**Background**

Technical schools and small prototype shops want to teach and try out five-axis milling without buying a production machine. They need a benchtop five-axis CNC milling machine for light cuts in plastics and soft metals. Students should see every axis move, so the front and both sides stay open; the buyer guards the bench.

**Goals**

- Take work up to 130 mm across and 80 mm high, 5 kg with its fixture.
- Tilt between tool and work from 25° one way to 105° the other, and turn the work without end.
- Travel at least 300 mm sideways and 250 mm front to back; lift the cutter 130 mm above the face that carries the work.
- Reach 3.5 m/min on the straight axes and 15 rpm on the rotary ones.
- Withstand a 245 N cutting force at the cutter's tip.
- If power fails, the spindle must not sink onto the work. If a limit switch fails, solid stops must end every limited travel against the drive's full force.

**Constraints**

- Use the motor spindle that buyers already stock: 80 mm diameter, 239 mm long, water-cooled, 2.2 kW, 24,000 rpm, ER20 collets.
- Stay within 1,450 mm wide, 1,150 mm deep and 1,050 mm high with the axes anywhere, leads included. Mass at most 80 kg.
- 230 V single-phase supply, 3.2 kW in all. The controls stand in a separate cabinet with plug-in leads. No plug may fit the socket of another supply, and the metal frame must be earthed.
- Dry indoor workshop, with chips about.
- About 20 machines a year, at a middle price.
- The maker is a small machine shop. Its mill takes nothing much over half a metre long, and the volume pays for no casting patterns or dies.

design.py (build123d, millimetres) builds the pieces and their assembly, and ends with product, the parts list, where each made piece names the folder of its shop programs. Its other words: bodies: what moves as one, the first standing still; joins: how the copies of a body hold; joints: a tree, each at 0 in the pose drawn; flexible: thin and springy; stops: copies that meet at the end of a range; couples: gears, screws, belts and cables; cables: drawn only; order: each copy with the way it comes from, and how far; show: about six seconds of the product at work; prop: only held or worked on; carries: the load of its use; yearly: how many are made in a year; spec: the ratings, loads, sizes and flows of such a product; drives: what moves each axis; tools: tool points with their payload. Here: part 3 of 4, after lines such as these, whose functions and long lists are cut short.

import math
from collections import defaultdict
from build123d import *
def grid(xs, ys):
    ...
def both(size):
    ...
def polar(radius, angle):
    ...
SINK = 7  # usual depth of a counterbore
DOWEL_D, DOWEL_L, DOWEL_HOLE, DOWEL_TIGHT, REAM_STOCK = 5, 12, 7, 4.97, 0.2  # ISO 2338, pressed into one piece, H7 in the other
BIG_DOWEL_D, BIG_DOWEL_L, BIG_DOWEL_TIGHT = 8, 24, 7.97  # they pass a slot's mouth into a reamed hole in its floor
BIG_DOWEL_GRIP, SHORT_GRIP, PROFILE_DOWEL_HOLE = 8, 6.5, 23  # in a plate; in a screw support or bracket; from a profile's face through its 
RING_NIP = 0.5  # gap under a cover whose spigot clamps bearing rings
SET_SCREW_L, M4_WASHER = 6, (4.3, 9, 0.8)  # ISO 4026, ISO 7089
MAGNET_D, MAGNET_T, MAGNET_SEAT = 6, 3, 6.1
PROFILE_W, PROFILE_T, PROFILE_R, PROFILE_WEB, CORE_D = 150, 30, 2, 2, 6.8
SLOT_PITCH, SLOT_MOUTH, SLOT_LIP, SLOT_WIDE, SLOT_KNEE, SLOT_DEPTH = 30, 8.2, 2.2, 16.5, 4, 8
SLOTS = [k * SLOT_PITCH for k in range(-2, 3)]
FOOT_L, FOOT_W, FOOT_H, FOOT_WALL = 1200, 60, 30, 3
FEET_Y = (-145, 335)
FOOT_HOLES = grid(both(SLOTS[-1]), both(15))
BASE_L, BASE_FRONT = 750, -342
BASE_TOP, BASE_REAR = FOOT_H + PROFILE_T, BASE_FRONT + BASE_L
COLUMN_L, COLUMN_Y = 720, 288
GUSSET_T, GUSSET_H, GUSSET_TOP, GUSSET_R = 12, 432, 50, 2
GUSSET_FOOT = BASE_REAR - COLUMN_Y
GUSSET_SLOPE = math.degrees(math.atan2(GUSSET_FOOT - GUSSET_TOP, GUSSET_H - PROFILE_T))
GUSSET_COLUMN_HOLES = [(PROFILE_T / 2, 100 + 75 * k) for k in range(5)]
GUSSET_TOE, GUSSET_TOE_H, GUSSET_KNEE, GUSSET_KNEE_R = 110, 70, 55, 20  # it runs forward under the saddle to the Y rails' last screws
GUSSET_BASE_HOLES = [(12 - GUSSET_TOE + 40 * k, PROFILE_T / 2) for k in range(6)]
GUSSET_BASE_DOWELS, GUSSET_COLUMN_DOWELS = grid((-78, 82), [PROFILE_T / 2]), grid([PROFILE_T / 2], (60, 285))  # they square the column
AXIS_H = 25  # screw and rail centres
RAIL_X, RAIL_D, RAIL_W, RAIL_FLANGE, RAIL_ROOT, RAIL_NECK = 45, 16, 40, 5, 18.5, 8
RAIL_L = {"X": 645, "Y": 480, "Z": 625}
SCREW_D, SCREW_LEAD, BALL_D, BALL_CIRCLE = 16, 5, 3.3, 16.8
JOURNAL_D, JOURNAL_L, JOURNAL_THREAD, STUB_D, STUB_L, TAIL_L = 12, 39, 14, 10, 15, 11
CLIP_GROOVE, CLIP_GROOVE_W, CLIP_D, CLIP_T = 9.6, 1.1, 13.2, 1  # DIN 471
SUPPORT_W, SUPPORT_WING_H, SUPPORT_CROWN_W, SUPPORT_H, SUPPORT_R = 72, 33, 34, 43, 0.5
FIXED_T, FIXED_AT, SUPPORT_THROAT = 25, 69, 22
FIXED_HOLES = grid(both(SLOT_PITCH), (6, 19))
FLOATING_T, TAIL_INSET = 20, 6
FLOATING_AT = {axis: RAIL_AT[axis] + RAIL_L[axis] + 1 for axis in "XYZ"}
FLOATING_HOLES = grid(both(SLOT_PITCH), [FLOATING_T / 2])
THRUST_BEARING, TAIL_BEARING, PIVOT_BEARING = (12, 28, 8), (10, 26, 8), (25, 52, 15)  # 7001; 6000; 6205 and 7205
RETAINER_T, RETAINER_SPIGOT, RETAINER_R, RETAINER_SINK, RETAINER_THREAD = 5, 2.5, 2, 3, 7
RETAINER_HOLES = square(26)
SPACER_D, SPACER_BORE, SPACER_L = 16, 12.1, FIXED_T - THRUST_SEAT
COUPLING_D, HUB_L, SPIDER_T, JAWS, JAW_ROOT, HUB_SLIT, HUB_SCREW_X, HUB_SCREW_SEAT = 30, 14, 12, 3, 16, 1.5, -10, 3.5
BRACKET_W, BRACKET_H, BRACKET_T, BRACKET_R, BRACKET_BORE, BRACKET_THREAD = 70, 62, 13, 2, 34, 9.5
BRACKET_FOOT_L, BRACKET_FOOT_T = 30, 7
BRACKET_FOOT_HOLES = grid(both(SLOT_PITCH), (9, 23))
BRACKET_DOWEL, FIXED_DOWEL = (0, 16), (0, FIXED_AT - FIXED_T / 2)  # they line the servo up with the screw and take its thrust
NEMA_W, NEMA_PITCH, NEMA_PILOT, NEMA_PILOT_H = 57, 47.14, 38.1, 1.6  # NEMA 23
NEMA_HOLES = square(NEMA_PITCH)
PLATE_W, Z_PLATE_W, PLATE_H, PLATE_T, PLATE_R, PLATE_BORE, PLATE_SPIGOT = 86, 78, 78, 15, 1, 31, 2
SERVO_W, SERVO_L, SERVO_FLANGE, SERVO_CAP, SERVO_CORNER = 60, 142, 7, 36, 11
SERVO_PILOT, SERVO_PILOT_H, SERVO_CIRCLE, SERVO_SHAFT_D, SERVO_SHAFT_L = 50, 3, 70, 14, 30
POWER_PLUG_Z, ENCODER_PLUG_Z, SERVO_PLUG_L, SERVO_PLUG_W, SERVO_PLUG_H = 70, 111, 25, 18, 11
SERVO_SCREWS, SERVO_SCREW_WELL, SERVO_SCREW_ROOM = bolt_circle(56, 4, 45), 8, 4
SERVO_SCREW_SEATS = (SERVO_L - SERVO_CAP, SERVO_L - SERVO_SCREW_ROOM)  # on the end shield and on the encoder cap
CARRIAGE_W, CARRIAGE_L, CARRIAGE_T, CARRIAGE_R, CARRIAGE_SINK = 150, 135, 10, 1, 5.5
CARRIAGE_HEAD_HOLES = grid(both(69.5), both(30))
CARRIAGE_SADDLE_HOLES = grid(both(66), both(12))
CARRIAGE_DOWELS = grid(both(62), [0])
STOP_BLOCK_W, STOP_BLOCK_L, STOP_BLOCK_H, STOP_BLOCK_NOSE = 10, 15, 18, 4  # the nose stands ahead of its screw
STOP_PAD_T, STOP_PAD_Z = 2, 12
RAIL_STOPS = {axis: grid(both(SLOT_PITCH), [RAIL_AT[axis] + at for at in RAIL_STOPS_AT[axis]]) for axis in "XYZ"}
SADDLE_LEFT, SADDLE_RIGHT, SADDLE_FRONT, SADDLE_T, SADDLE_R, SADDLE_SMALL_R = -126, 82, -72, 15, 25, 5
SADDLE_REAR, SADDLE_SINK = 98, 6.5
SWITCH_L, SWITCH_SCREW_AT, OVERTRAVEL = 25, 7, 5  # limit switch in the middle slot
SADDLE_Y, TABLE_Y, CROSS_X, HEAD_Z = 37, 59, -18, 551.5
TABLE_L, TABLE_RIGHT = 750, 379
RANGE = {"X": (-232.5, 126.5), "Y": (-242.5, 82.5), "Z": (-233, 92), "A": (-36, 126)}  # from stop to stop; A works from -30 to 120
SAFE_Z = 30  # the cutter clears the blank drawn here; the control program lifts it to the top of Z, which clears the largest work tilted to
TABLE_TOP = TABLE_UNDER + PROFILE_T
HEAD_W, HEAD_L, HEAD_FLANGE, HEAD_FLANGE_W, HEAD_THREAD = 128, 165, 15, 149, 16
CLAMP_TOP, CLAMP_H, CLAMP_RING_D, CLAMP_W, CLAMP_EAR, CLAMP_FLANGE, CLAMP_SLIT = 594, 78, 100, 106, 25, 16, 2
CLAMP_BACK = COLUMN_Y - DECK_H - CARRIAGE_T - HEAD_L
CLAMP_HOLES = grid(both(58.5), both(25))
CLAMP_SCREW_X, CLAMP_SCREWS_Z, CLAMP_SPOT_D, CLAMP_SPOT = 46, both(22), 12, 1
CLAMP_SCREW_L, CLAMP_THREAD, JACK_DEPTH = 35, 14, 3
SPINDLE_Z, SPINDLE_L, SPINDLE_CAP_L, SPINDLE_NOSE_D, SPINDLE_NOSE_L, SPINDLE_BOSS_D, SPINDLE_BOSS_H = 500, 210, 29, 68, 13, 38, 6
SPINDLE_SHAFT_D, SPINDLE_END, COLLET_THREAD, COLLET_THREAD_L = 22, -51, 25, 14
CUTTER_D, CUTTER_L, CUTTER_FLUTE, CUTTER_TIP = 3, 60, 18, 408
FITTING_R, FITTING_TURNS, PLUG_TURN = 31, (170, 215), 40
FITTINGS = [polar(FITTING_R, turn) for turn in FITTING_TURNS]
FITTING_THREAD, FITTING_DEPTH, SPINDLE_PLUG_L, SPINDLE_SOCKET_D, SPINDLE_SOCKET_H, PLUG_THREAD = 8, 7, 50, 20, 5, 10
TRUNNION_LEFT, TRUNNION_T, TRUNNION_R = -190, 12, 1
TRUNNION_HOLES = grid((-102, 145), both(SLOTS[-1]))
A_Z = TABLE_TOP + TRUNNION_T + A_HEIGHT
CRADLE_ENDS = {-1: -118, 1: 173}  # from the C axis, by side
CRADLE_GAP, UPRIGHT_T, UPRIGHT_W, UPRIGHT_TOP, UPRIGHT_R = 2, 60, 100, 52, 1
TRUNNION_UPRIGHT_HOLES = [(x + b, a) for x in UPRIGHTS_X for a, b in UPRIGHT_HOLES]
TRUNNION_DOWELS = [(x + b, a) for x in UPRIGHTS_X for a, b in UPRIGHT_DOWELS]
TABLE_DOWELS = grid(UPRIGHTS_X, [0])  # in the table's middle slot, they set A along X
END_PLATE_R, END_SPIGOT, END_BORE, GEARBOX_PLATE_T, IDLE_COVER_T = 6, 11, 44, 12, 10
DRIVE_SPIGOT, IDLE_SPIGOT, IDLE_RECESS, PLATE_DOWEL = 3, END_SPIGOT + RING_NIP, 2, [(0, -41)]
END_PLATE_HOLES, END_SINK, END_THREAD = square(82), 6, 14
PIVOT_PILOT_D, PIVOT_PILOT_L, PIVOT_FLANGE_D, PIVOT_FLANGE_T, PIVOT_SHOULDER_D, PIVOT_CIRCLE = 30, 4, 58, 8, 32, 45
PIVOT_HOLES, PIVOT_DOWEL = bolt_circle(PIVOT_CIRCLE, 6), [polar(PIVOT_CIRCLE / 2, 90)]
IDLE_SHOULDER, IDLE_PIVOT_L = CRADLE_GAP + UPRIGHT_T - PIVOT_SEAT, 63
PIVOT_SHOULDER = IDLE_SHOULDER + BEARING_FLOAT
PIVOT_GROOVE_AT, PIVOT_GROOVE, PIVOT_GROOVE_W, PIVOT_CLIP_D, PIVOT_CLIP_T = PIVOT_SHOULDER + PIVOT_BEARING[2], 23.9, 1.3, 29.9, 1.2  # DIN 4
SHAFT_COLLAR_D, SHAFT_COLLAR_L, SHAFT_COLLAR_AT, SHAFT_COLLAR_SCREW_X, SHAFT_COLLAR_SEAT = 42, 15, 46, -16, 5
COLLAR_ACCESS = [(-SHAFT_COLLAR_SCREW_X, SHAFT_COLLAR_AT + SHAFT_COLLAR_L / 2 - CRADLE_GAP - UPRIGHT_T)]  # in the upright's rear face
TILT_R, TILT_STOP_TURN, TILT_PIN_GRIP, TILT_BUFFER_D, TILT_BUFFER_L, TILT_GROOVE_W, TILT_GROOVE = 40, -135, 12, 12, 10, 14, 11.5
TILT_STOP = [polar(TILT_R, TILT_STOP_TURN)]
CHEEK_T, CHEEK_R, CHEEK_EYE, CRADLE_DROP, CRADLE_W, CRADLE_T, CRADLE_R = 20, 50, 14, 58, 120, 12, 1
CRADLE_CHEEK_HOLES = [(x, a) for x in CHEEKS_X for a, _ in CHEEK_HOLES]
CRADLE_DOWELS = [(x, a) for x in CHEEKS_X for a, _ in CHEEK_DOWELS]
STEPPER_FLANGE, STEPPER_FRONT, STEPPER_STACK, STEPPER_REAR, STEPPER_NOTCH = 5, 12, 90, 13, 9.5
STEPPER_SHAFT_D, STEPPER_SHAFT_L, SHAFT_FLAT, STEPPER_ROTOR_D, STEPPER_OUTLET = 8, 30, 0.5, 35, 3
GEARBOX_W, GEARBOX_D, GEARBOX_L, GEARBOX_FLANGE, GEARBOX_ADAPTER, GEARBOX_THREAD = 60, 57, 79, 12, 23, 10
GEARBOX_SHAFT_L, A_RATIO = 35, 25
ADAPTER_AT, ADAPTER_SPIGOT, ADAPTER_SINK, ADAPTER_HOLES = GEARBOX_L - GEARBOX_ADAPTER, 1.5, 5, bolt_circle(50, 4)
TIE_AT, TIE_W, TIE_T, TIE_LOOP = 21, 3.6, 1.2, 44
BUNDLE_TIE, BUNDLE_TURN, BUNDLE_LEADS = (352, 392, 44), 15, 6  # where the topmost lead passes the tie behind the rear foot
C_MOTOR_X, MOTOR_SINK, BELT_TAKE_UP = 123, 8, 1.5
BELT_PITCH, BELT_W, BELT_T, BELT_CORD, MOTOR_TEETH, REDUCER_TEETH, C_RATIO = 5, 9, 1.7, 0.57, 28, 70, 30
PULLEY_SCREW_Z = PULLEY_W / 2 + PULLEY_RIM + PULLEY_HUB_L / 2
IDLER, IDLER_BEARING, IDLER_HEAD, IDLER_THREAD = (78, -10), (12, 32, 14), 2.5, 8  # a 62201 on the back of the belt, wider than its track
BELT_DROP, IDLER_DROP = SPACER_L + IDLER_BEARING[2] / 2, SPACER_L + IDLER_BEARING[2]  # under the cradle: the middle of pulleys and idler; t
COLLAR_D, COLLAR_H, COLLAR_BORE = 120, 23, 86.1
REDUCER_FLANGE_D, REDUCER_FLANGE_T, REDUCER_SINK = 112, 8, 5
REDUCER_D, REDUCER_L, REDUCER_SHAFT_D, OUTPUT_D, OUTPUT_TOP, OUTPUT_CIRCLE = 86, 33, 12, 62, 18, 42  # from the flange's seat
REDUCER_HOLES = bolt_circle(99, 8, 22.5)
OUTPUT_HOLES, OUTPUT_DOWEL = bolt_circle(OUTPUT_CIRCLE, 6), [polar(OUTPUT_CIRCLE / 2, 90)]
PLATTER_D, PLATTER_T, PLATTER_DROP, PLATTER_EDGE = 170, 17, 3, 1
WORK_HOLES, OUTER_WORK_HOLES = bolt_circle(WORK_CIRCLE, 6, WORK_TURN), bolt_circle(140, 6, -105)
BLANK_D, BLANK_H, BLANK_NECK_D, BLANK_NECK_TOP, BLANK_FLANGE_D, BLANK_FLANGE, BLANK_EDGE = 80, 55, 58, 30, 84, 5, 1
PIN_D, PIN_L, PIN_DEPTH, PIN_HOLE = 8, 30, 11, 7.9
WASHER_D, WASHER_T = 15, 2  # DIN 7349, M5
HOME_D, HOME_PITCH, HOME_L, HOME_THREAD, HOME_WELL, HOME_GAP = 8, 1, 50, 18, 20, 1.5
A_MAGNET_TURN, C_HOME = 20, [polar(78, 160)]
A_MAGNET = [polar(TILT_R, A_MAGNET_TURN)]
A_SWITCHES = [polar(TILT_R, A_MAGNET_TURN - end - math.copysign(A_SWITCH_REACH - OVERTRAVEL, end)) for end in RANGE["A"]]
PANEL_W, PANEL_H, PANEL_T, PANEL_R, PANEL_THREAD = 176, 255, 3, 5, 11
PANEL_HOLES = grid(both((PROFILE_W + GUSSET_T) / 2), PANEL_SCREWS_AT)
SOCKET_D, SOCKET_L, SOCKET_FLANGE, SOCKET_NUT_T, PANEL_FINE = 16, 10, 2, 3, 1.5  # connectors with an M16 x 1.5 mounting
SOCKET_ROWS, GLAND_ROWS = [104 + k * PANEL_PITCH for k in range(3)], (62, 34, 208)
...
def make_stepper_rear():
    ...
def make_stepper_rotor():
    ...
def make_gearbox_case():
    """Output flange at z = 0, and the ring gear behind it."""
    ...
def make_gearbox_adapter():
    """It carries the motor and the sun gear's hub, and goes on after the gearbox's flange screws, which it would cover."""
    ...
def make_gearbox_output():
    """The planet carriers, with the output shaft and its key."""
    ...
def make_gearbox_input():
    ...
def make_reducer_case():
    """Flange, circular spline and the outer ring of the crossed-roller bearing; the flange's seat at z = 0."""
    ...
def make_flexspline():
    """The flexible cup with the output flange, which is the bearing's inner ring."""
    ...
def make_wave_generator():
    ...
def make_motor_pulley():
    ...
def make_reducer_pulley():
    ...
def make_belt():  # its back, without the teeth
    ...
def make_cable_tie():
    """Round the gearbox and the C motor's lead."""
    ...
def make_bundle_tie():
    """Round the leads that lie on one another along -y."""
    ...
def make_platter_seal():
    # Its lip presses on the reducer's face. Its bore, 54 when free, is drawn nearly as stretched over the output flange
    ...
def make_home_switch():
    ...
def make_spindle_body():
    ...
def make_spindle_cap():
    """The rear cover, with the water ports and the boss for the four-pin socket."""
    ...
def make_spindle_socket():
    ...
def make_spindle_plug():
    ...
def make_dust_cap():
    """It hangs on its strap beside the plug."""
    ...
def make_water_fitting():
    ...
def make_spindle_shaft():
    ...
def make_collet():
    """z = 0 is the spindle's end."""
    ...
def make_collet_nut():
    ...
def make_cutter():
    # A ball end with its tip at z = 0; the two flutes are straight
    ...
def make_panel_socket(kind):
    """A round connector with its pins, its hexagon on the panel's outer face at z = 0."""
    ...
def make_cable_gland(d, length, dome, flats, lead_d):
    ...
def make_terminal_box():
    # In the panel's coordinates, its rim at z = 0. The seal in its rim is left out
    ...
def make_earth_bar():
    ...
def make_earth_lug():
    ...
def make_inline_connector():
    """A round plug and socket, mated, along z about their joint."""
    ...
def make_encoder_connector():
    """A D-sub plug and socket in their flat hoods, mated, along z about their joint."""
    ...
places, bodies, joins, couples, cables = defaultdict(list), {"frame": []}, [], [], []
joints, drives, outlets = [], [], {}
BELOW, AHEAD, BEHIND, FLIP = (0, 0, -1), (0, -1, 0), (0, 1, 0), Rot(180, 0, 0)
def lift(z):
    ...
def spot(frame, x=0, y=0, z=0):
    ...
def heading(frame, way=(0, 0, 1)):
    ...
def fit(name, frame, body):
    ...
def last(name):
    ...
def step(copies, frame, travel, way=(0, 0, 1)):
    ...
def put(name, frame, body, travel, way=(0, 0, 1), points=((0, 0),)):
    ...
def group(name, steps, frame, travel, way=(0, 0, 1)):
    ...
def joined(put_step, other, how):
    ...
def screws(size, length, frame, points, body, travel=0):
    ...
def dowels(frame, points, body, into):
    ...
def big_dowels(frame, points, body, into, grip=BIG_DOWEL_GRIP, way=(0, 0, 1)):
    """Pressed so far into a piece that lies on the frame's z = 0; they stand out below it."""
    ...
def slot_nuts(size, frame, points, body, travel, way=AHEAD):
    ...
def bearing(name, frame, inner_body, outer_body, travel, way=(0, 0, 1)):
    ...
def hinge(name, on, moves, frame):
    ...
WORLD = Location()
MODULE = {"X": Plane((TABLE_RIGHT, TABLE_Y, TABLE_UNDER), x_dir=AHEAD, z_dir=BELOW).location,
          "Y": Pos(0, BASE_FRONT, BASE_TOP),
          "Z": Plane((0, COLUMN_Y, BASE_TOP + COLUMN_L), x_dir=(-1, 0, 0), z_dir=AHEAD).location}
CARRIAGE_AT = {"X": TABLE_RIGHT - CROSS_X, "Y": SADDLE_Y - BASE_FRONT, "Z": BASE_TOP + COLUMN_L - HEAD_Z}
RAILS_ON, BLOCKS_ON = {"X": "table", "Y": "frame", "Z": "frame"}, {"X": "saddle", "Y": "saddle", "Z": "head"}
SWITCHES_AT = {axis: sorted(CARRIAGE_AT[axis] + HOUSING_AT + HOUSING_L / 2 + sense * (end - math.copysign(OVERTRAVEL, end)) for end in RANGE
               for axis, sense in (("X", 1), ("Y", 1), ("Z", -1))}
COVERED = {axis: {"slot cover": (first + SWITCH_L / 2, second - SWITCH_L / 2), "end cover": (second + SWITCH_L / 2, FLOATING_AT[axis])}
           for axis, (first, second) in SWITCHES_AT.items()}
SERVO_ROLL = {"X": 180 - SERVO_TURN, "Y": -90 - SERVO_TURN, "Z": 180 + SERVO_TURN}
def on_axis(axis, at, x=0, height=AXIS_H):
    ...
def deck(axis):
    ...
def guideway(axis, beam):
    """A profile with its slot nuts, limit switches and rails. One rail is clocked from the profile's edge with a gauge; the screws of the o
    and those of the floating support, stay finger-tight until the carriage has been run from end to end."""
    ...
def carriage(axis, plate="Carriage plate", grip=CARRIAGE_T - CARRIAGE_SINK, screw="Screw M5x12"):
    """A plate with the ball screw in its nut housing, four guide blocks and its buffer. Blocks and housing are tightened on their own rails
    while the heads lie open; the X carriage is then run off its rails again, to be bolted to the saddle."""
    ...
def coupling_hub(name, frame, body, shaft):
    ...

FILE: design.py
def screw_drive(axis, plate):
    """The ball screw's supports, coupling, bracket and servo, and the rail stops."""
    body, turning = RAILS_ON[axis], f"{axis} screw"
    shoulder, fixed, end = on_axis(axis, FIXED_AT), on_axis(axis, FIXED_AT - FIXED_T), on_axis(axis, 0)
    floating = on_axis(axis, FLOATING_AT[axis])
    tail = floating * lift(-TAIL_INSET - TAIL_BEARING[2])
    wing = back(SUPPORT_WING_H - AXIS_H).location
    hub = shoulder * lift(JOURNAL_L)
    servo = outlets[axis] = end * lift(BRACKET_T + PLATE_T) * Rot(0, 0, SERVO_ROLL[axis])
    ball_screw, ball_nut = f"{axis} ball screw-1", f"{axis} ball nut-1"
    case, rotor = fit("Servo case", servo, body), fit("Servo rotor", servo, turning)
    case_screws = [fit("Servo screw", servo * Pos(x, y, z), body) for z in SERVO_SCREW_SEATS for x, y in SERVO_SCREWS]
    hinge(turning, body, turning, shoulder)
    couples.append({"follows": turning, "drive": axis, "ratio": (-360 if axis == "Z" else 360) / SCREW_LEAD, "between": [ball_screw, ball_nut], "unit": True})
    # 1.27 N m, 3.8 at peak, on a 5 mm lead at 90 %; 4 m/min is 800 rpm
    drives.append({"joint": axis, "by": [case, rotor], "rated": 1400, "peak": 4200, "speed": 67, "brake": True})
    steps = [bearing("Tail bearing", tail, turning, body, 20, BELOW),
             joined(put("Circlip", tail * lift(-CLIP_T) * Rot(0, 0, 90), turning, 20, BELOW), ball_screw, "snap"),
             put("Floating support", floating, body, 25, BELOW),
             screws(5, 40, floating * wing, FLOATING_HOLES, body),
             put("Bearing spacer", shoulder, turning, 60),
             put("Fixed support", fixed, body, 60),
             big_dowels(MODULE[axis], [FIXED_DOWEL], body, last("Fixed support"), SHORT_GRIP, BELOW),
             screws(5, 40, fixed * wing, FIXED_HOLES, body),
             *[bearing("Thrust bearing", shoulder * lift(SPACER_L + k * THRUST_BEARING[2]), turning, body, 55) for k in range(2)],
             put("Bearing retainer", fixed * lift(RING_NIP), body, 40),
             screws(3, 8, fixed * lift(RING_NIP + RETAINER_T - RETAINER_SINK), RETAINER_HOLES, body),
             put("Bearing spacer", shoulder * lift(SPACER_L + 2 * THRUST_BEARING[2]), turning, 40),
             put("Screw locknut", shoulder * lift(2 * (SPACER_L + THRUST_BEARING[2])), turning, 30),
             *coupling_hub("Screw hub", hub, turning, ball_screw),
             put("Spider", hub * lift(HUB_L), turning, 20),
             put("Motor bracket", end, body, 40),
             big_dowels(MODULE[axis], [BRACKET_DOWEL], body, last("Motor bracket"), SHORT_GRIP, BELOW),
             screws(5, 14, MODULE[axis] * lift(BRACKET_FOOT_T), BRACKET_FOOT_HOLES, body),
             put(plate, end * lift(BRACKET_T), body, 20),
             screws(5, 16, end * lift(BRACKET_T + PLATE_T - SINK), NEMA_HOLES, body),
             *group(f"{axis} servo", [step([case, rotor, *case_screws], servo, 10),
                                      *coupling_hub("Motor hub", hub * lift(2 * HUB_L + SPIDER_T) * Rot(0, 180, 0), turning, rotor)], servo, 50),
             screws(4, 16, servo * lift(SERVO_FLANGE), servo_holes(0), body)]
    flange = MODULE[axis] * lift(RAIL_FLANGE)
    for k, (x, y) in enumerate(RAIL_STOPS[axis], 1):
        block = flange * Pos(x, y) * Rot(0, 0, 0 if y > CARRIAGE_AT[axis] else 180)
        pad = block * front(-STOP_BLOCK_NOSE, STOP_PAD_Z).location
        steps += group(f"{axis} stop {k}", [put("Stop block", block, body, 10), joined(put("Rail stop", pad, body, 10), last("Stop block"), "glue")], flange, 45)
    # Each stop block is pushed away from the carriage until its screw bears in both holes, and then tightened
    return [*steps, screws(5, 30, flange * lift(STOP_BLOCK_H), RAIL_STOPS[axis], body)]


def base():
    steps = guideway("Y", "Base beam")
    for y in FEET_Y:
        foot = Pos(0, y, FOOT_H)
        steps += [slot_nuts(6, foot * FLIP, FOOT_HOLES[::-1], "frame", BASE_REAR - y + 30),
                  put("Foot", foot, "frame", 20, BELOW),
                  put("Foot washer", foot * FLIP * lift(FOOT_WALL), "frame", 20, points=FOOT_HOLES),
                  screws(6, 10, foot * FLIP * lift(FOOT_WALL + FOOT_WASHER[2]), FOOT_HOLES, "frame")]
    return [*steps, *group("saddle", carriage("Y", "Saddle", SADDLE_T - SADDLE_SINK, "Bright screw M5x16"), WORLD, BASE_L, AHEAD),
            *screw_drive("Y", "Motor plate")]

def column():
    module = [*guideway("Z", "Column"),
              *group("Z carriage", carriage("Z"), WORLD, COLUMN_L),
              *screw_drive("Z", "Z motor plate")]
    steps = group("column", module, WORLD, 100)
    for side, name in ((1, "Right gusset"), (-1, "Left gusset")):
        face = Plane((side * PROFILE_W / 2, COLUMN_Y, FOOT_H), x_dir=(0, side, 0), z_dir=(side, 0, 0)).location
        upper, lower, pins = ([(side * x, y) for x, y in holes] for holes in (GUSSET_COLUMN_HOLES, GUSSET_BASE_HOLES, GUSSET_COLUMN_DOWELS + GUSSET_BASE_DOWELS))
        steps += [slot_nuts(6, face, upper, "frame", COLUMN_L, BEHIND),
                  step([fit("Slot nut M6", face * Pos(x, y) * Rot(0, 0, 90), "frame") for x, y in lower], WORLD, GUSSET_TOE + GUSSET_FOOT, BEHIND),
                  put(name, face, "frame", 20),
                  big_dowels(face, pins, "frame", last(name)),
                  screws(6, 12, face * lift(GUSSET_T - SINK), upper + lower, "frame")]
    return steps


def cross_table():
    steps = [*carriage("X"), dowels(deck("X") * lift(CARRIAGE_T), CARRIAGE_DOWELS, "saddle", "Carriage plate-2")]
    return [*group("X carriage", steps, WORLD, 30),
            screws(6, 20, deck("X") * FLIP, CARRIAGE_SADDLE_HOLES, "saddle"),
            *group("table", guideway("X", "Table"), WORLD, TABLE_L, (1, 0, 0)),
            *screw_drive("X", "Motor plate")]


def stepper(frame, body, rotor_body):
    hinge(rotor_body, body, rotor_body, frame)
    rear = frame * lift(STEPPER_FRONT + STEPPER_STACK)
    outlets[rotor_body] = rear * back(NEMA_W / 2 + STEPPER_OUTLET, STEPPER_REAR / 2).location
    return step([fit("Stepper front bell", frame, body), fit("Stepper stator", frame * lift(STEPPER_FRONT), body),
                 fit("Stepper rear bell", rear, body), fit("Stepper rotor", frame, rotor_body)], frame, 45)


CENTRE = Pos(0, TABLE_Y, A_Z)  # where A and C meet


def pivot(side):
    return CENTRE * Plane((CRADLE_ENDS[side], 0, 0), x_dir=(0, side, 0), z_dir=(side, 0, 0)).location


def cradle():
    floor, face = CENTRE * lift(-CRADLE_DROP), CENTRE * lift(-PLATTER_DROP)
    reducer, motor, underside = floor * lift(COLLAR_H), floor * Pos(C_MOTOR_X, 0, -MOTOR_SINK), floor * lift(-CRADLE_T) * FLIP
    belt, below_motor = floor * lift(-CRADLE_T - BELT_DROP), underside * Pos(C_MOTOR_X, 0)
    pinion, idler = belt * Pos(C_MOTOR_X, 0), floor * Pos(*IDLER, -CRADLE_T) * FLIP
    pin_seat = reducer * lift(OUTPUT_TOP + DOWEL_L / 2) * FLIP
    switch = outlets["C home"] = face * Pos(*C_HOME[0], -PLATTER_T - HOME_GAP)
    hinge("C", "cradle", "platter", CENTRE)
    hinge("C input", "cradle", "C input", reducer)
    hinge("C idler", "cradle", "C idler", belt * Pos(*IDLER))
    steps = [put("Cradle floor", floor, "cradle", 10),
             put("Reducer collar", floor, "cradle", 20),
             step([fit("Reducer case", reducer, "cradle"), fit("Flexspline", reducer, "platter"), fit("Wave generator", reducer, "C input")], WORLD, 70),
             screws(5, 35, reducer * lift(REDUCER_FLANGE_T - REDUCER_SINK), REDUCER_HOLES, "cradle"),
             stepper(motor, "cradle", "C rotor"),
             screws(4, 16, motor * lift(STEPPER_FLANGE), NEMA_HOLES, "cradle"),
             put("Washer M4", below_motor, "cradle", 15, points=NEMA_HOLES),
             put("Nut M4", below_motor * lift(M4_WASHER[2]), "cradle", 15, points=NEMA_HOLES),
             # The endless belt is laid round both pulleys, which go onto their shafts together
             *group("belt drive", [put("Reducer pulley", belt, "C input", 10), put("Motor pulley", pinion, "C rotor", 10),
                                   {"put": [fit("Belt", belt, "cradle")], "in_place": "wound"}], WORLD, 25, BELOW),
             put("Set screw M4x6", pinion * back(STEPPER_SHAFT_D / 2 - SHAFT_FLAT + SET_SCREW_L, PULLEY_SCREW_Z).location, "C rotor", CRADLE_W / 2),
             put("Set screw M4x6", belt * back(REDUCER_SHAFT_D / 2 - SHAFT_FLAT + SET_SCREW_L, PULLEY_SCREW_Z).location, "C input", CRADLE_W / 2),
             *group("idler", [put("Idler pin", idler * lift(IDLER_DROP), "cradle", 10),
                              bearing("Idler bearing", idler * lift(SPACER_L), "cradle", "C idler", 25, BELOW),
                              put("Bearing spacer", idler, "cradle", 15, BELOW)], idler, 30),
             screws(5, 30, idler * lift(IDLER_DROP + IDLER_HEAD), [(0, 0)], "cradle"),
             put("Home switch", switch, "cradle", 20),
             put("Switch nut", floor, "cradle", 45, points=C_HOME),
             dowels(floor, CRADLE_DOWELS, "cradle", "Cradle floor-1")]
    for side, shaft in ((-1, "Idle pivot"), (1, "Pivot shaft")):
        frame = pivot(side)
        steps.append(put("Cheek", frame, "cradle", 20, BEHIND))
        steps += [dowels(frame, PIVOT_DOWEL, "cradle", last("Cheek")),
                  put(shaft, frame, "cradle", 20),
                  screws(5, 16, frame * lift(PIVOT_FLANGE_T), PIVOT_HOLES, "cradle")]
    return [*steps,
            screws(6, 16, underside * lift(-SINK), CRADLE_CHEEK_HOLES, "cradle"),
            joined(put("Magnet", pivot(-1) * lift(-MAGNET_T), "cradle", 10, points=A_MAGNET), "Cheek-1", "glue"),
            big_dowels(pivot(1) * FLIP, flipped(TILT_STOP), "cradle", "Cheek-2", TILT_PIN_GRIP, BELOW),
            joined(put("Tilt buffer", pivot(1) * lift(CRADLE_GAP), "cradle", 15, points=TILT_STOP), last("Big dowel"), "press"),
            joined(put("Platter seal", reducer * lift(REDUCER_FLANGE_T), "platter", 80), "Flexspline-1", "press"),  # stretched on
            *group("platter", [put("Platter", face, "platter", 10),
                               joined(put("Diamond pin", pin_seat, "platter", DOWEL_L, points=flipped(OUTPUT_DOWEL)), "Platter-1", "press"),
                               joined(put("Magnet", face * lift(-PLATTER_T), "platter", 10, BELOW, C_HOME), "Platter-1", "glue")], WORLD, 80),
            screws(6, 16, face * lift(-SINK), OUTPUT_HOLES, "platter")]


def upright_face(side):
    return pivot(side) * lift(CRADLE_GAP + UPRIGHT_T)


def trunnion():
    sole, idle, seat = Pos(0, TABLE_Y, TABLE_TOP), upright_face(-1), pivot(-1) * lift(IDLE_SHOULDER)
    switches = outlets["A limits"] = [pivot(-1) * Pos(x, y, HOME_GAP) * FLIP for x, y in A_SWITCHES]
    steps = [*cradle(),
             put("Idle upright", idle, "table", 70),
             bearing("Locating bearing", seat, "cradle", "table", 50),
             bearing("Locating bearing", seat * lift(2 * PIVOT_BEARING[2]) * FLIP, "cradle", "table", 50, BELOW),  # back to back
             put("Pivot locknut", seat * lift(2 * PIVOT_BEARING[2]), "cradle", 20),
             step([fit("Home switch", switch, "table") for switch in switches], idle, 70),
             put("Switch nut", idle * lift(HOME_THREAD - UPRIGHT_T), "table", 50, points=A_SWITCHES),
             put("Idle cover", idle * lift(RING_NIP), "table", 20),
             screws(6, 16, idle * lift(RING_NIP + IDLE_COVER_T - END_SINK), END_PLATE_HOLES, "table"),
             put("Upright", upright_face(1), "table", 70),
             bearing("Pivot bearing", pivot(1) * lift(PIVOT_SHOULDER), "cradle", "table", 50),
             joined(put("Pivot circlip", pivot(1) * lift(PIVOT_GROOVE_AT), "cradle", 35), "Pivot shaft-1", "snap"),
             *group("trunnion base", [put("Trunnion base", sole, "table", 10),
                                      dowels(sole * lift(TRUNNION_T), TRUNNION_DOWELS, "table", "Trunnion base-1"),
                                      big_dowels(sole, TABLE_DOWELS, "table", "Trunnion base-1", way=BELOW)], WORLD, 20, BELOW),
             screws(6, 16, sole * FLIP * lift(-SINK), TRUNNION_UPRIGHT_HOLES, "table")]
    return [step([fit("Slot nut M6", sole * Pos(x, y) * Rot(0, 0, 90), "table") for x, y in TRUNNION_HOLES], WORLD, TABLE_L, (1, 0, 0)),
            *group("trunnion", steps, WORLD, 50),
            # The cradle has no drive yet and swings freely: held at A = 30 it leaves the front screws open to a straight driver, at A = -30 the rear ones
            put("Bright screw M6x12", sole * lift(TRUNNION_T - SINK), "table", 21, points=TRUNNION_HOLES)]


def tilt_drive():
    face = upright_face(1)
    gearbox = outlets["gearbox"] = face * lift(GEARBOX_PLATE_T)
    collar, sun = pivot(1) * lift(SHAFT_COLLAR_AT) * Rot(0, 0, -90), gearbox * Rot(0, 0, 180)
    motor = sun * lift(GEARBOX_L)
    return [joined(put("Shaft collar", collar, "cradle", 25), "Pivot shaft-1", "clamp"),
            dowels(face, PLATE_DOWEL, "table", "Upright-1"),
            put("Gearbox plate", face, "table", 20),
            screws(6, 16, gearbox * lift(-END_SINK), END_PLATE_HOLES, "table"),
            step([fit("Gearbox case", gearbox, "table"), fit("Gearbox output", gearbox, "cradle")], gearbox, 45),
            screws(5, 20, gearbox * lift(GEARBOX_FLANGE), servo_holes(0), "table"),
            # At 15 N m this screw makes the nose grip with some 40 N m, so the key bears only what goes beyond that
            screws(6, 16, collar * back(SHAFT_COLLAR_SEAT, SHAFT_COLLAR_L / 2).location, [(SHAFT_COLLAR_SCREW_X, 0)], "cradle", UPRIGHT_W),
            joined(put("Hole plug", face * flank(UPRIGHT_W / 2).location, "table", 10, points=COLLAR_ACCESS), "Upright-1", "press"),
            step([fit("Gearbox adapter", gearbox * lift(ADAPTER_AT), "table"), fit("Gearbox input", sun, "A rotor")], gearbox, 25),
            screws(3, 25, gearbox * lift(GEARBOX_L - ADAPTER_SINK), ADAPTER_HOLES, "table"),
            stepper(motor, "table", "A rotor"),
            screws(4, 12, motor * lift(STEPPER_FLANGE), NEMA_HOLES, "table")]


def work():
    face = CENTRE * lift(-PLATTER_DROP)
    return [put("Blank", face, "platter", 20),
            joined(put("Blank pin", face * lift(BLANK_H - PIN_DEPTH), "platter", 15), "Blank-1", "press"),
            *[{"put": [fit("Clamping washer", face * Pos(x, y, BLANK_FLANGE), "platter")], "path": [[x / 5, y / 5, 0], [0, 0, 70]]} for x, y in WORK_HOLES[::2]],
            screws(5, 16, face * lift(BLANK_FLANGE + WASHER_T), WORK_HOLES[::2], "platter", 80)]


def head():
    flange, clamp, spindle = deck("Z") * lift(CARRIAGE_T) * Rot(0, 0, 180), lift(CLAMP_TOP - CLAMP_H / 2), lift(SPINDLE_Z)
    cap, nose = spindle * lift(SPINDLE_L), spindle * lift(SPINDLE_END)
    socket = cap * lift(SPINDLE_CAP_L + SPINDLE_BOSS_H)
    plug = socket * lift(SPINDLE_SOCKET_H) * Rot(0, 0, PLUG_TURN)
    outlets["spindle"] = plug * lift(SPINDLE_PLUG_L)
    hinge("spindle", "head", "spindle", spindle)
    joins.append(["Spindle body-1", "Spindle clamp-1", "clamp"])
    joins.append(["Cutter-1", "Collet-1", "clamp"])  # nut and taper close the slits, not a screw across them
    return [dowels(flange, CARRIAGE_DOWELS, "head", "Carriage plate-1"),
            put("Head", flange, "head", 20),
            screws(5, 25, flange * lift(HEAD_FLANGE), CARRIAGE_HEAD_HOLES, "head"),
            put("Spindle clamp", clamp, "head", 20, AHEAD),
            put("Bright screw M6x30", clamp * front(CLAMP_BACK - CLAMP_FLANGE).location, "head", 35, points=CLAMP_HOLES),
            step([fit("Spindle body", spindle, "head"), fit("Spindle cap", cap, "head"), fit("Spindle socket", socket, "head"),
                  fit("Spindle shaft", spindle, "spindle")], WORLD, 160),
            screws(6, CLAMP_SCREW_L, clamp * front(CLAMP_SPOT - CLAMP_EAR).location, grid([CLAMP_SCREW_X], CLAMP_SCREWS_Z), "head"),
            # The jack screw is nipped against the far jaw only after the lock screws are tight
            screws(6, CLAMP_SCREW_L, clamp * front(CLAMP_SLIT / 2 - CLAMP_SCREW_L).location, [(CLAMP_SCREW_X, 0)], "head"),
            put("Water fitting", cap * lift(SPINDLE_CAP_L), "head", 15, points=FITTINGS),
            put("Dust cap", socket * lift(SOCKET_FLANGE) * Rot(0, 0, PLUG_TURN), "head", 20),
            put("Spindle plug", plug, "head", 30),
            put("Collet", nose, "spindle", 30, BELOW),
            put("Collet nut", nose, "spindle", 25, BELOW),
            put("Cutter", lift(CUTTER_TIP), "spindle", 35, BELOW)]


PANEL = Plane((0, BASE_REAR, BASE_TOP), x_dir=(-1, 0, 0), z_dir=(0, *polar(1, GUSSET_SLOPE))).location


def earth_stud(at, *lug_turns):
    """Through earth bar and panel, with the lugs between its two nuts."""
    stud, nut = PANEL * Pos(*at), PANEL_T + SERRATED_WASHER[2]
    return [put("Bright screw M5x25", stud * FLIP * lift(BAR_T), "frame", 35),
            put("Serrated washer", stud * lift(PANEL_T), "frame", 20),
            put("Earth nut", stud * lift(nut), "frame", 20),
            *[put("Earth lug", stud * lift(nut + M5_NUT_T + k * LUG_T) * Rot(0, 0, turn), "frame", 20) for k, turn in enumerate(lug_turns)],
            put("Earth nut", stud * lift(nut + M5_NUT_T + len(lug_turns) * LUG_T), "frame", 20)]


def socket_panel():
    outside, nuts = PANEL * lift(PANEL_T), PANEL * lift(-GLAND_NUT_T)
    steps = [put("Socket panel", PANEL, "frame", 10),
             put("Cable gland", outside, "frame", 20, points=SMALL_GLANDS),
             put("Gland nut", nuts, "frame", 20, BELOW, SMALL_GLANDS),
             put("Spindle gland", outside, "frame", 20, points=[GLANDS["spindle"]]),
             *[put(kind, outside, "frame", 20, points=[SOCKETS[circuit] for circuit in circuits]) for kind, (*_, circuits) in SOCKET_KINDS.items()],
             put("Socket nut", PANEL * lift(-SOCKET_NUT_T), "frame", 20, BELOW, [*SOCKETS.values(), GLANDS["spindle"]]),
             put("Earth bar", PANEL * Pos(*BAR_AT) * FLIP, "frame", 20),
             *earth_stud(EARTH_STUDS[0]), *earth_stud(EARTH_STUDS[1], 0, 160),
             put("Terminal box", PANEL, "frame", BOX_DEPTH, BELOW),
             screws(4, 12, outside, BOX_HOLES, "frame")]
    return [*group("socket panel", steps, PANEL, BOX_DEPTH + 15), screws(6, 12, outside, PANEL_HOLES, "frame")]


def slide(axis, on, moves, way, **more):
    return {"name": axis, "type": "slide", "on": on, "moves": moves, "at": spot(on_axis(axis, CARRIAGE_AT[axis])), "axis": way, "range": RANGE[axis], **more}


# The cutter is lifted over the work before Y runs right through, and the table is run out before Z goes right down.
joints += [slide("Y", "frame", "saddle", [0, 1, 0], after={"Z": SAFE_Z}),
           slide("X", "saddle", "table", [1, 0, 0]),
           slide("Z", "frame", "head", [0, 0, 1], after={"Y": RANGE["Y"][0] + OVERTRAVEL}),
           {"name": "A", "type": "hinge", "on": "table", "moves": "cradle", "at": spot(CENTRE), "axis": [1, 0, 0], "range": RANGE["A"]}]
MEET = {"X": (["Guide block-9", "Rail stop-5"], ["Guide block-11", "Rail stop-7"]),
        "Y": (["Buffer-1", "Fixed support-1"], ["Guide block-3", "Rail stop-1"]),
        "Z": (["Guide block-7", "Rail stop-3"], ["Buffer-2", "Fixed support-2"]),
        "A": (["Tilt buffer-1", "Upright-1"], ["Tilt buffer-1", "Upright-1"])}
stops = [{"joint": axis, "at": end, "between": pair} for axis in MEET for end, pair in zip(RANGE[axis], MEET[axis])]
order = [*base(), *column(), *cross_table(), *trunnion(), *tilt_drive(), *work(), *head(), *socket_panel()]
couples += [{"follows": "A rotor", "drive": "A", "ratio": A_RATIO, "between": ["Gearbox input-1", "Gearbox output-1"], "unit": True},
            {"follows": "C input", "drive": "C", "ratio": -C_RATIO, "between": ["Wave generator-1", "Flexspline-1"], "unit": True},
            {"follows": "C idler", "drive": "C input", "between": ["Idler bearing outer ring-1", "Reducer pulley-1"], "belt": "Belt-1",
             "crossed": True},  # it turns the other way because it runs on the belt's back
            {"follows": "C rotor", "drive": "C input", "between": ["Motor pulley-1", "Reducer pulley-1"], "belt": "Belt-1"}]
# A, at 3.2 A and 500 rpm, pulls out at 2.1 N m: 49 N m through 25:1 at 94 %. Stalled it gives 54, and its gear bears 80.
# C, at 2.4 A and 1500 rpm, pulls out at 0.65 N m: 34 N m through 75:1 at 70 %. Stalled it gives 90, and its gear bears 95.
drives += [{"joint": "A", "by": ["Stepper stator-2", "Stepper rotor-2"], "rated": 35, "peak": 49, "speed": 120, "brake": False},
           {"joint": "C", "by": ["Stepper stator-1", "Stepper rotor-1"], "rated": 25, "peak": 50, "speed": 120, "brake": False},
           {"joint": "spindle", "by": ["Spindle body-1", "Spindle shaft-1"], "rated": 0.63, "peak": 0.63, "speed": 144000, "brake": False}]


# Leads

def on(body, *points):
    return [(body, point, None) for point in points]


def leaving(body, frame, at=(0, 0, 0), way=(0, 0, 1)):
    return [(body, spot(frame, *at), heading(frame, way))]


def lead(d, *stretches):
    """A cable through stations; where one has no direction, the cable runs on smoothly."""
    stations = [station for stretch in stretches for station in stretch]
    points = [Vector(*point) for _, point, _ in stations]
    chords = [(b - a).normalized() for a, b in zip(points, points[1:])]
    smooth = [(a + b).normalized() for a, b in zip([chords[0], *chords], [*chords, chords[-1]])]
    cables.append({"d": d, "finish": "black rubber",
                   "through": [[body, list(point), way or [round(c, 4) for c in free]] for (body, point, way), free in zip(stations, smooth)]})


def servo_outlet(axis, z):
    return leaving(RAILS_ON[axis], outlets[axis], (SERVO_W / 2 + SERVO_PLUG_H - 4, 0, z), (0.55 if z == ENCODER_PLUG_Z else 0.1, 0, -1))


def into_socket(circuit, shift=0):
    x, y = SOCKETS[circuit]
    return leaving("frame", PANEL, (x + shift, y, PANEL_T - SOCKET_L))


def through_gland(circuit):
    """Up from the bench or down from the column, in through a gland, and round inside the box into its socket."""
    (x, y), socket, depth = GLANDS[circuit], SOCKETS[circuit][1], PANEL_T - SOCKET_L
    sense, radius, mouth = math.copysign(1, socket - y), min(abs(socket - y) / 2, BOX_LOOP), PANEL_T + (SPINDLE_GLAND_L if circuit == "spindle" else GLAND_L)
    approach = (x, y - 35, GLAND_L + 35 + y / 3) if sense > 0 else (x, y + 30, mouth + 30)
    crowns = dict.fromkeys((y + sense * radius, socket - sense * radius))
    return [*leaving("frame", PANEL, approach, (0, sense, 0)), *leaving("frame", PANEL, (x, y, mouth), BELOW), *leaving("frame", PANEL, (x, y, depth), BELOW),
            *[station for at in crowns for station in leaving("frame", PANEL, (x, at, depth - radius), (0, sense, 0))], *into_socket(circuit)]


def spare_loop(k, side):
    """The k-th lead over the rear foot, round the spare loop that the table's travel draws on, and back behind the foot."""
    s, (tie_x, tie_y, tie_z) = SERVO_LEAD * k, BUNDLE_TIE
    loop = [(280 - s, 300, 36), (294 - s, 358, 36), (325, 384, 40 - 0.8 * s), (tie_x, tie_y, tie_z - s), (379, 400, 45 - s), (430, 415, 38 - s),
            (468, 425, 22 - s / 2), (488 - s / 6, 402, 9), (464, 377 + s / 5, 4), (400, 373 + s, 4), (290, 373 + s, 4), (210, 378 + s, 4), (110, 440 + s, 4)]
    return on("frame", *[(side * x, y, z) for x, y, z in loop])


def bundle(k, circuit, side=1):
    return spare_loop(k, side) + on("frame", (side * 24 - SOCKETS[circuit][0], 474 + SERVO_LEAD * k, 14)) + through_gland(circuit)


def p_clip(d, body, origin, arm, nut_way, face=BEHIND):
    """A clip in a slot of the column or the table, with its eye toward arm."""
    frame = Plane(origin, x_dir=arm, z_dir=face).location
    order.extend([step([fit("Slot nut M5", frame, body)], WORLD, COLUMN_L, nut_way), put(f"P-clip {d}", frame, body, 15),
                  put("Screw M5x10", frame * lift(2 * P_CLIP_T), body, 20)])
    return body, frame * Pos(P_CLIP_ARM, 0, d / 2 + P_CLIP_T)


def column_clip(d, slot):
    return p_clip(d, "frame", (slot, COLUMN_Y + PROFILE_T, COLUMN_CLIPS_Z), (-slot, 0, 0), (0, 0, 1))


def table_clip(d, x):
    return p_clip(d, "table", (x, TABLE_Y + PROFILE_W / 2, TABLE_TOP - PROFILE_T / 2), BELOW, (x, 0, 0))


def strap_lug(body, origin, across, nut_way):
    """A lug in a slot of the column's or the table's back, on a washer that cuts through the anodising; gives the station at its barrel."""
    frame = Plane(origin, x_dir=across, z_dir=BEHIND).location
    lug = frame * lift(CONTACT_WASHER[2])
    order.extend([step([fit("Slot nut M5", frame, body)], WORLD, COLUMN_L, nut_way), put("Contact washer", frame, body, 15), put("Earth lug", lug, body, 15),
                  put("Bright screw M5x8", lug * lift(LUG_T), body, 20)])
    return leaving(body, lug, (0, LUG_L, 2), BEHIND)


def through(clip, way, shift=0):
    body, eye = clip
    return [(body, spot(Pos(*spot(eye, shift)), *(k * P_CLIP_W / 2 * c for c in way)), list(way)) for k in both(1)]


def connector(name, height, x, y, angle):
    """An in-line connector that lies free on the bench and follows its leads; gives the stations at its near and far end."""
    frame = Pos(x, y, height / 2) * Rot(0, 0, angle) * Rot(0, 90, 0)
    order.append(step([fit(name, frame, "frame")], WORLD, 400, (1, 0, 0)))
    return leaving("frame", frame, (0, 0, -CONNECTOR_L)), leaving("frame", frame, (0, 0, CONNECTOR_L))


def in_slot(axis, at, way=BEHIND):
    return leaving(RAILS_ON[axis], MODULE[axis], (0, at, -SLOT_KNEE), way)


# X and Y servos, by way of the connectors on the bench
near, far = connector("Encoder connector", HOOD_T, 232, 166, -100)
lead(SERVO_LEAD, servo_outlet("X", ENCODER_PLUG_Z), on("table", (468, 92, 62)),
     on("frame", (403, 88, 26), (353, 110, 35), (283, 150, 44), (252, 205, 66), (250, 258, 62), (250, 274, 32)), near)
lead(SERVO_LEAD, far, on("frame", (195, 78, 4), (171, 115, 4), (200, 230, 4)), bundle(3, "X encoder"))
near, far = connector("Encoder connector", HOOD_T, 253, 97, 73)
lead(SERVO_LEAD, servo_outlet("Y", ENCODER_PLUG_Z), on("frame", (-18, -440, 30), (25, -398, 32), (62, -362, 62), (84, -300, 72), (132, -218, 56), (171, -130, 42), (205, -50, 28)), near)
lead(SERVO_LEAD, far, on("frame", (272, 230, 6)), bundle(2, "Y encoder"))
lead(SERVO_LEAD, servo_outlet("Y", POWER_PLUG_Z), on("frame", (-16, -400, 46), (20, -372, 22), (75, -338, 6), (118, -290, 12), (140, -225, 26), (153, -170, 34),
                                                    (182, -110, 34), (236, -36, 5), (261, 30, 4), (287, 150, 3), (284, 230, 6)), bundle(1, "Y power"))
near, far = connector("Inline connector", CONNECTOR_D, 296, 82, 80)
splice = leaving("table", Pos(402, 106, 74), way=BELOW) + leaving("table", Pos(402, 106, 31), way=BELOW)
lead(SERVO_LEAD, servo_outlet("X", POWER_PLUG_Z), on("table", (424, 102, 106)), splice, on("frame", (388, 78, 4), (357, 38, 4), (328, 2, 4), (298, -6, 8)), near)
lead(SPLICE_D, splice)
lead(SERVO_LEAD, far, on("frame", (298, 230, 6)), bundle(0, "X power"))
order.append({"put": [fit("Bundle tie", Plane(BUNDLE_TIE, x_dir=(*polar(1, BUNDLE_TURN + 90), 0), z_dir=(*polar(1, BUNDLE_TURN), 0)).location, "frame")], "in_place": "tied"})
# Earth straps from the second stud to the column and to the moving table
column_lug = strap_lug("frame", (SLOTS[4], COLUMN_Y + PROFILE_T, COLUMN_STRAP_Z), (1, 0, 0), (0, 0, 1))
table_lug = strap_lug("table", (TABLE_STRAP_X, TABLE_Y + PROFILE_W / 2, TABLE_TOP - PROFILE_T / 2), BELOW, (-1, 0, 0))
lead(SWITCH_LEAD, column_lug, on("frame", (59, 345, 332), (57, 378, 312)), leaving("frame", places["Earth lug"][0], (0, LUG_L, 2), AHEAD))
lead(SWITCH_LEAD, table_lug, on("table", (-275, 150, 165), (-310, 152, 145)), on("frame", (-301, 225, 60)), spare_loop(4, -1)[:-1],
     on("frame", (-110, 500, 4), (30, 505, 4), (68, 455, 30), (69, 418, 85), (69, 398, 195)), leaving("frame", places["Earth lug"][1], (0, LUG_L, 2), AHEAD))
# Z servo and spindle, down the column's back and over the panel to their glands
lead(SERVO_LEAD, servo_outlet("Z", POWER_PLUG_Z), on("frame", (36, 312, 820), (48, 326, 780), (46, 329, 730), (24, 326, 490)),
     through(column_clip(SERVO_LEAD, SLOTS[3]), BELOW), through_gland("Z power"))
lead(SERVO_LEAD, servo_outlet("Z", ENCODER_PLUG_Z), on("frame", (42, 304, 870), (56, 324, 785), (62, 324, 730), (69, 324, 615), (63, 327, 470)),
     through(column_clip(SERVO_LEAD, SLOTS[4]), BELOW), through_gland("Z encoder"))
# The spindle's lead is gripped on the column's left edge, and never crosses its sawn end. The loop ahead of that clip gives the whole Z travel
top_clip = p_clip(SPINDLE_LEAD, "frame", (-PROFILE_W / 2, COLUMN_Y + PROFILE_T / 2, SPINDLE_CLIP_Z), BEHIND, (0, 0, 1), (-1, 0, 0))
lead(SPINDLE_LEAD, leaving("head", outlets["spindle"], way=(0, 1, 0.6)), on("head", (-12, 45, 807), (-55, 130, 802)),
     on("frame", (-109, 215, 788), (-153, 272, 770), (-161, 308, 784), (-137, 328, 795), (-97, 322, 790)), through(top_clip, BELOW),
     on("frame", (-74, 326, 680), (-54, 325, 540)), through(column_clip(SPINDLE_LEAD, SLOTS[0]), BELOW), through_gland("spindle"))
# Steppers and switches are clipped at the table's ends, so that their leads never drag over the Y screw. The C leads hang in loops for the tilt.
order.append({"put": [fit("Cable tie", outlets["gearbox"] * lift(TIE_AT), "table")], "in_place": "tied"})
joins.append(["Cable tie-1", "Gearbox case-1", "tie"])
stepper_clip, home_clip, limit_clip = table_clip(2 * STEPPER_LEAD, 320), table_clip(2 * SWITCH_LEAD, -310), table_clip(SWITCH_LEAD, -360)
RIGHT, LEFT = (1, 0, 0), (-1, 0, 0)
lead(STEPPER_LEAD, leaving("table", outlets["A rotor"]), on("table", (407, 72, 280), (350, 85, 256), (270, 122, 238), (238, 144, 208), (262, 142, 178)),
     through(stepper_clip, RIGHT, STEPPER_LEAD / 2), on("table", (350, 146, 142)), on("frame", (322, 215, 50)), bundle(4, "A stepper"))
lead(STEPPER_LEAD, leaving("cradle", outlets["C rotor"]), on("table", (150, 128, 374), (176, 142, 315), (192, 142, 272), (220, 134, 278), (227, 122, 322), (246, 113, 343)),
     leaving("table", outlets["gearbox"], (TIE_LOOP, 0, TIE_AT)), on("table", (288, 110, 322), (252, 124, 275), (246, 144, 215), (272, 142, 184)),
     through(stepper_clip, RIGHT, -STEPPER_LEAD / 2), on("table", (356, 146, 145)), on("frame", (314, 222, 54)), bundle(5, "C stepper"))
splitter = leaving("table", Pos(-216, 92, 270), way=BELOW) + leaving("table", Pos(-216, 92, 250), way=BELOW)
for a_switch in outlets["A limits"]:
    lead(SWITCH_LEAD, leaving("table", a_switch, (0, 0, -HOME_L), BELOW), leaving("table", a_switch, (0, 0, -HOME_L - 22), BELOW), splitter[:1])
lead(3 * SWITCH_LEAD, splitter)
lead(SWITCH_LEAD, splitter[1:], on("table", (-222, 125, 220), (-244, 148, 205), (-275, 141, 182)), through(home_clip, LEFT, -SWITCH_LEAD / 2),
     on("table", (-332, 146, 155)), on("frame", (-315, 225, 60)), bundle(2, "A limits", -1))
lead(SWITCH_LEAD, leaving("cradle", outlets["C home"], (0, 0, -HOME_L), BELOW),
     on("table", (-80, 112, 243), (-95, 143, 215), (-125, 145, 140), (-195, 145, 126), (-268, 140, 170)), through(home_clip, LEFT, SWITCH_LEAD / 2),
     on("table", (-329, 146, 155)), on("frame", (-308, 225, 60)), bundle(3, "C home", -1))
# Limit switches: the two of an axis in series, under the covers of its middle slot
for axis_name, (first, second) in SWITCHES_AT.items():
    lead(SWITCH_LEAD, in_slot(axis_name, first + SWITCH_L / 2), in_slot(axis_name, second - SWITCH_L / 2))
lead(SWITCH_LEAD, in_slot("Y", SWITCHES_AT["Y"][1] + SWITCH_L / 2), in_slot("Y", BASE_L + 2), on("frame", (8, 445, 30), (32, 480, 22)), through_gland("Y limits"))

lead(SWITCH_LEAD, in_slot("Z", SWITCHES_AT["Z"][1] + SWITCH_L / 2), in_slot("Z", COLUMN_L - 8), leaving("frame", Pos(3, COLUMN_Y + 16, BASE_TOP - SLOT_KNEE), way=BEHIND),
     leaving("frame", Pos(2, COLUMN_Y + PROFILE_T, BASE_TOP - SLOT_KNEE), way=BEHIND), leaving("frame", Pos(2, 333, 72)), leaving("frame", Pos(-15, 321, 250)),
     leaving("frame", Pos(-15, 321, 310)), on("frame", (-22, 365, 352)), through_gland("Z limits"))
lead(SWITCH_LEAD, in_slot("X", SWITCHES_AT["X"][1] + SWITCH_L / 2), in_slot("X", TABLE_L + 2), on("table", (-388, 78, 172), (-388, 120, 172)),
     through(limit_clip, RIGHT), on("table", (-338, 146, 155)), on("frame", (-322, 225, 60)), bundle(1, "X limits", -1))
# Earth: a wire of its own from the bar to the earth pin of each mains socket
for bar_way, mains in zip(BAR_WAYS, MAINS_CIRCUITS):
    (socket_x, socket_y), bar_y = SOCKETS[mains], BAR_AT[1] + bar_way
    lane = [(socket_x - 30, bar_y, -14), (socket_x - 14, socket_y + 12, -21)]
    if socket_y < SOCKET_ROWS[2]:
        lane.insert(1, (socket_x - 14, bar_y - 20, -14))
    lead(SWITCH_LEAD, leaving("frame", PANEL, (BAR_AT[0] + BAR_W / 2, bar_y, -BAR_T / 2), RIGHT), on("frame", *[spot(PANEL, *p) for p in lane]), into_socket(mains, -5))


def copies(name, piece):
    return [place * piece for place in places[name]]


if __name__ == "__main__":
    assembly = Compound(children=[
        *copies("Base beam", make_base_beam()),  # Base beam
        *copies("Foot", make_foot()),  # Foot
        *copies("Column", make_column()),  # Column
        *copies("Right gusset", make_right_gusset()),  # Right gusset
        *copies("Left gusset", make_left_gusset()),  # Left gusset
        *copies("Table", make_table()),  # Table
        *copies("Saddle", make_saddle()),  # Saddle
        *copies("Carriage plate", make_carriage_plate()),  # Carriage plate
        *copies("Nut housing", make_nut_housing()),  # Nut housing
        *copies("Buffer", make_buffer()),  # Buffer
        *copies("Stop block", make_stop_block()),  # Stop block
        *copies("Fixed support", make_fixed_support()),  # Fixed support
        *copies("Floating support", make_floating_support()),  # Floating support
        *copies("Bearing retainer", make_bearing_retainer()),  # Bearing retainer
        *copies("Bearing spacer", make_bearing_spacer()),  # Bearing spacer
        *copies("Motor bracket", make_motor_bracket()),  # Motor bracket
        *copies("Motor plate", make_motor_plate()),  # Motor plate
        *copies("Z motor plate", make_z_motor_plate()),  # Z motor plate
        *copies("Head", make_head()),  # Head
        *copies("Spindle clamp", make_spindle_clamp()),  # Spindle clamp
        *copies("Trunnion base", make_trunnion_base()),  # Trunnion base
        *copies("Upright", make_upright()),  # Upright
        *copies("Idle upright", make_idle_upright()),  # Idle upright
        *copies("Gearbox plate", make_gearbox_plate()),  # Gearbox plate
        *copies("Idle cover", make_idle_cover()),  # Idle cover
        *copies("Pivot shaft", make_pivot_shaft()),  # Pivot shaft
        *copies("Idle pivot", make_idle_pivot()),  # Idle pivot
        *copies("Cheek", make_cheek()),  # Cheek
        *copies("Cradle floor", make_cradle_floor()),  # Cradle floor
        *copies("Idler pin", make_idler_pin()),  # Idler pin
        *copies("Reducer collar", make_reducer_collar()),  # Reducer collar
        *copies("Platter", make_platter()),  # Platter
        *copies("Blank", make_blank()),  # Blank
        *copies("Socket panel", make_socket_panel()),  # Socket panel
        *copies("X rail support", make_rail_support("X")),  # X rail support
        *copies("X rail shaft", make_rail_shaft(RAIL_L["X"])),  # X rail shaft
        *copies("X ball screw", make_ball_screw("X")),  # X ball screw
        *copies("X ball nut", make_ball_nut()),  # X ball nut
        *copies("Y rail support", make_rail_support("Y")),  # Y rail support
        *copies("Y rail shaft", make_rail_shaft(RAIL_L["Y"])),  # Y rail shaft
        *copies("Y ball screw", make_ball_screw("Y")),  # Y ball screw
        *copies("Y ball nut", make_ball_nut()),  # Y ball nut
        *copies("Z rail support", make_rail_support("Z")),  # Z rail support
        *copies("Z rail shaft", make_rail_shaft(RAIL_L["Z"])),  # Z rail shaft
        *copies("Z ball screw", make_ball_screw("Z")),  # Z ball screw
        *copies("Z ball nut", make_ball_nut()),  # Z ball nut
        *copies("Guide block", make_guide_block()),  # Guide block
        *copies("Guide bush", make_guide_bush()),  # Guide bush
        *copies("Screw locknut", make_screw_locknut()),  # Screw locknut
        *copies("Spider", make_spider()),  # Spider
        *copies("Servo case", make_servo_case()),  # Servo case
        *copies("Servo rotor", make_servo_rotor()),  # Servo rotor
        *copies("Stepper stator", make_stepper_stator()),  # Stepper stator
        *copies("Stepper rotor", make_stepper_rotor()),  # Stepper rotor
        *copies("Gearbox case", make_gearbox_case()),  # Gearbox case
        *copies("Gearbox adapter", make_gearbox_adapter()),  # Gearbox adapter
        *copies("Gearbox output", make_gearbox_output()),  # Gearbox output
        *copies("Gearbox input", make_gearbox_input()),  # Gearbox input
        *copies("Reducer case", make_reducer_case()),  # Reducer case
        *copies("Flexspline", make_flexspline()),  # Flexspline
        *copies("Wave generator", make_wave_generator()),  # Wave generator
        *copies("Motor pulley", make_motor_pulley()),  # Motor pulley
        *copies("Reducer pulley", make_reducer_pulley()),  # Reducer pulley
        *copies("Belt", make_belt()),  # Belt
        *copies("Platter seal", make_platter_seal()),  # Platter seal
        *copies("Pivot locknut", make_pivot_locknut()),  # Pivot locknut
        *copies("Shaft collar", make_shaft_collar()),  # Shaft collar
        *copies("Hole plug", make_hole_plug()),  # Hole plug
        *copies("Tilt buffer", make_ring(BIG_DOWEL_D - 0.3, TILT_BUFFER_D, TILT_BUFFER_L)),  # Tilt buffer
        *copies("Limit switch", make_limit_switch()),  # Limit switch
        *copies("X slot cover", make_slot_cover(*COVERED["X"]["slot cover"])),  # X slot cover
        *copies("X end cover", make_slot_cover(*COVERED["X"]["end cover"])),  # X end cover
        *copies("Y slot cover", make_slot_cover(*COVERED["Y"]["slot cover"])),  # Y slot cover
        *copies("Y end cover", make_slot_cover(*COVERED["Y"]["end cover"])),  # Y end cover
        *copies("Z slot cover", make_slot_cover(*COVERED["Z"]["slot cover"])),  # Z slot cover
        *copies("Z end cover", make_slot_cover(*COVERED["Z"]["end cover"])),  # Z end cover
        *copies("Home switch", make_home_switch()),  # Home switch
        *copies("Magnet", make_magnet()),  # Magnet
        *copies("Spindle body", make_spindle_body()),  # Spindle body
        *copies("Spindle cap", make_spindle_cap()),  # Spindle cap
        *copies("Spindle socket", make_spindle_socket()),  # Spindle socket
        *copies("Spindle shaft", make_spindle_shaft()),  # Spindle shaft
        *copies("Spindle plug", make_spindle_plug()),  # Spindle plug
        *copies("Dust cap", make_dust_cap()),  # Dust cap
        *copies("Water fitting", make_water_fitting()),  # Water fitting
        *copies("Collet", make_collet()),  # Collet
        *copies("Collet nut", make_collet_nut()),  # Collet nut
        *copies("Cutter", make_cutter()),  # Cutter
        *copies("Cable gland", make_cable_gland(GLAND_D, GLAND_L, 16.8, 15, SERVO_LEAD)),  # Cable gland
        *copies("Spindle gland", make_cable_gland(SPINDLE_GLAND_D, SPINDLE_GLAND_L, 21.3, 19, SPINDLE_LEAD)),  # Spindle gland
        *copies("Terminal box", make_terminal_box()),  # Terminal box
        *copies("Earth bar", make_earth_bar()),  # Earth bar
        *copies("Earth lug", make_earth_lug()),  # Earth lug
        *copies("Cable tie", make_cable_tie()),  # Cable tie
        *copies("Bundle tie", make_bundle_tie()),  # Bundle tie
        *copies("Inline connector", make_inline_connector()),  # Inline connector
        *copies("Encoder connector", make_encoder_connector()),  # Encoder connector
        *copies("Servo screw", make_cap_screw(3, 8)),  # Servo screw
        *copies("Stepper front bell", make_stepper_front()),  # Stepper front bell
        *copies("Stepper rear bell", make_stepper_rear()),  # Stepper rear bell
        *copies("Circlip", make_clip(CLIP_GROOVE, CLIP_D, CLIP_T)),  # Circlip
        *copies("Pivot circlip", make_clip(PIVOT_GROOVE, PIVOT_CLIP_D, PIVOT_CLIP_T)),  # Pivot circlip
        *copies("Screw hub", make_coupling_hub(STUB_D)),  # Screw hub
        *copies("Motor hub", make_coupling_hub(SERVO_SHAFT_D)),  # Motor hub
        *copies("Thrust bearing inner ring", make_inner_ring(*THRUST_BEARING)),  # Thrust bearing inner ring
        *copies("Thrust bearing outer ring", make_outer_ring(*THRUST_BEARING)),  # Thrust bearing outer ring
        *copies("Tail bearing inner ring", make_inner_ring(*TAIL_BEARING)),  # Tail bearing inner ring
        *copies("Tail bearing outer ring", make_outer_ring(*TAIL_BEARING)),  # Tail bearing outer ring
        *copies("Pivot bearing inner ring", make_inner_ring(*PIVOT_BEARING)),  # Pivot bearing inner ring
        *copies("Pivot bearing outer ring", make_outer_ring(*PIVOT_BEARING)),  # Pivot bearing outer ring
        *copies("Locating bearing inner ring", make_inner_ring(*PIVOT_BEARING)),  # Locating bearing inner ring
        *copies("Locating bearing outer ring", make_outer_ring(*PIVOT_BEARING)),  # Locating bearing outer ring
        *copies("Idler bearing inner ring", make_inner_ring(*IDLER_BEARING)),  # Idler bearing inner ring
        *copies("Idler bearing outer ring", make_outer_ring(*IDLER_BEARING)),  # Idler bearing outer ring
        *copies("Dowel", make_dowel(DOWEL_D, DOWEL_L)),  # Dowel
        *copies("Big dowel", make_dowel(BIG_DOWEL_D, BIG_DOWEL_L)),  # Big dowel
        *copies("Diamond pin", make_diamond_pin()),  # Diamond pin
        *copies("Blank pin", make_dowel(PIN_D, PIN_L)),  # Blank pin
        *copies("Slot nut M5", make_slot_nut(5)),  # Slot nut M5
        *copies("Slot nut M6", make_slot_nut(6)),  # Slot nut M6
        *copies("Power socket", make_panel_socket("Power socket")),  # Power socket
        *copies("Inverter socket", make_panel_socket("Inverter socket")),  # Inverter socket
        *copies("Stepper socket", make_panel_socket("Stepper socket")),  # Stepper socket
        *copies("Encoder socket", make_panel_socket("Encoder socket")),  # Encoder socket
        *copies("Signal socket", make_panel_socket("Signal socket")),  # Signal socket
        *copies("Gland nut", make_nut(GLAND_D, 17, GLAND_NUT_T)),  # Gland nut
        *copies("Earth nut", make_nut(5, 8, M5_NUT_T)),  # Earth nut
        *copies("Serrated washer", make_ring(*SERRATED_WASHER)),  # Serrated washer
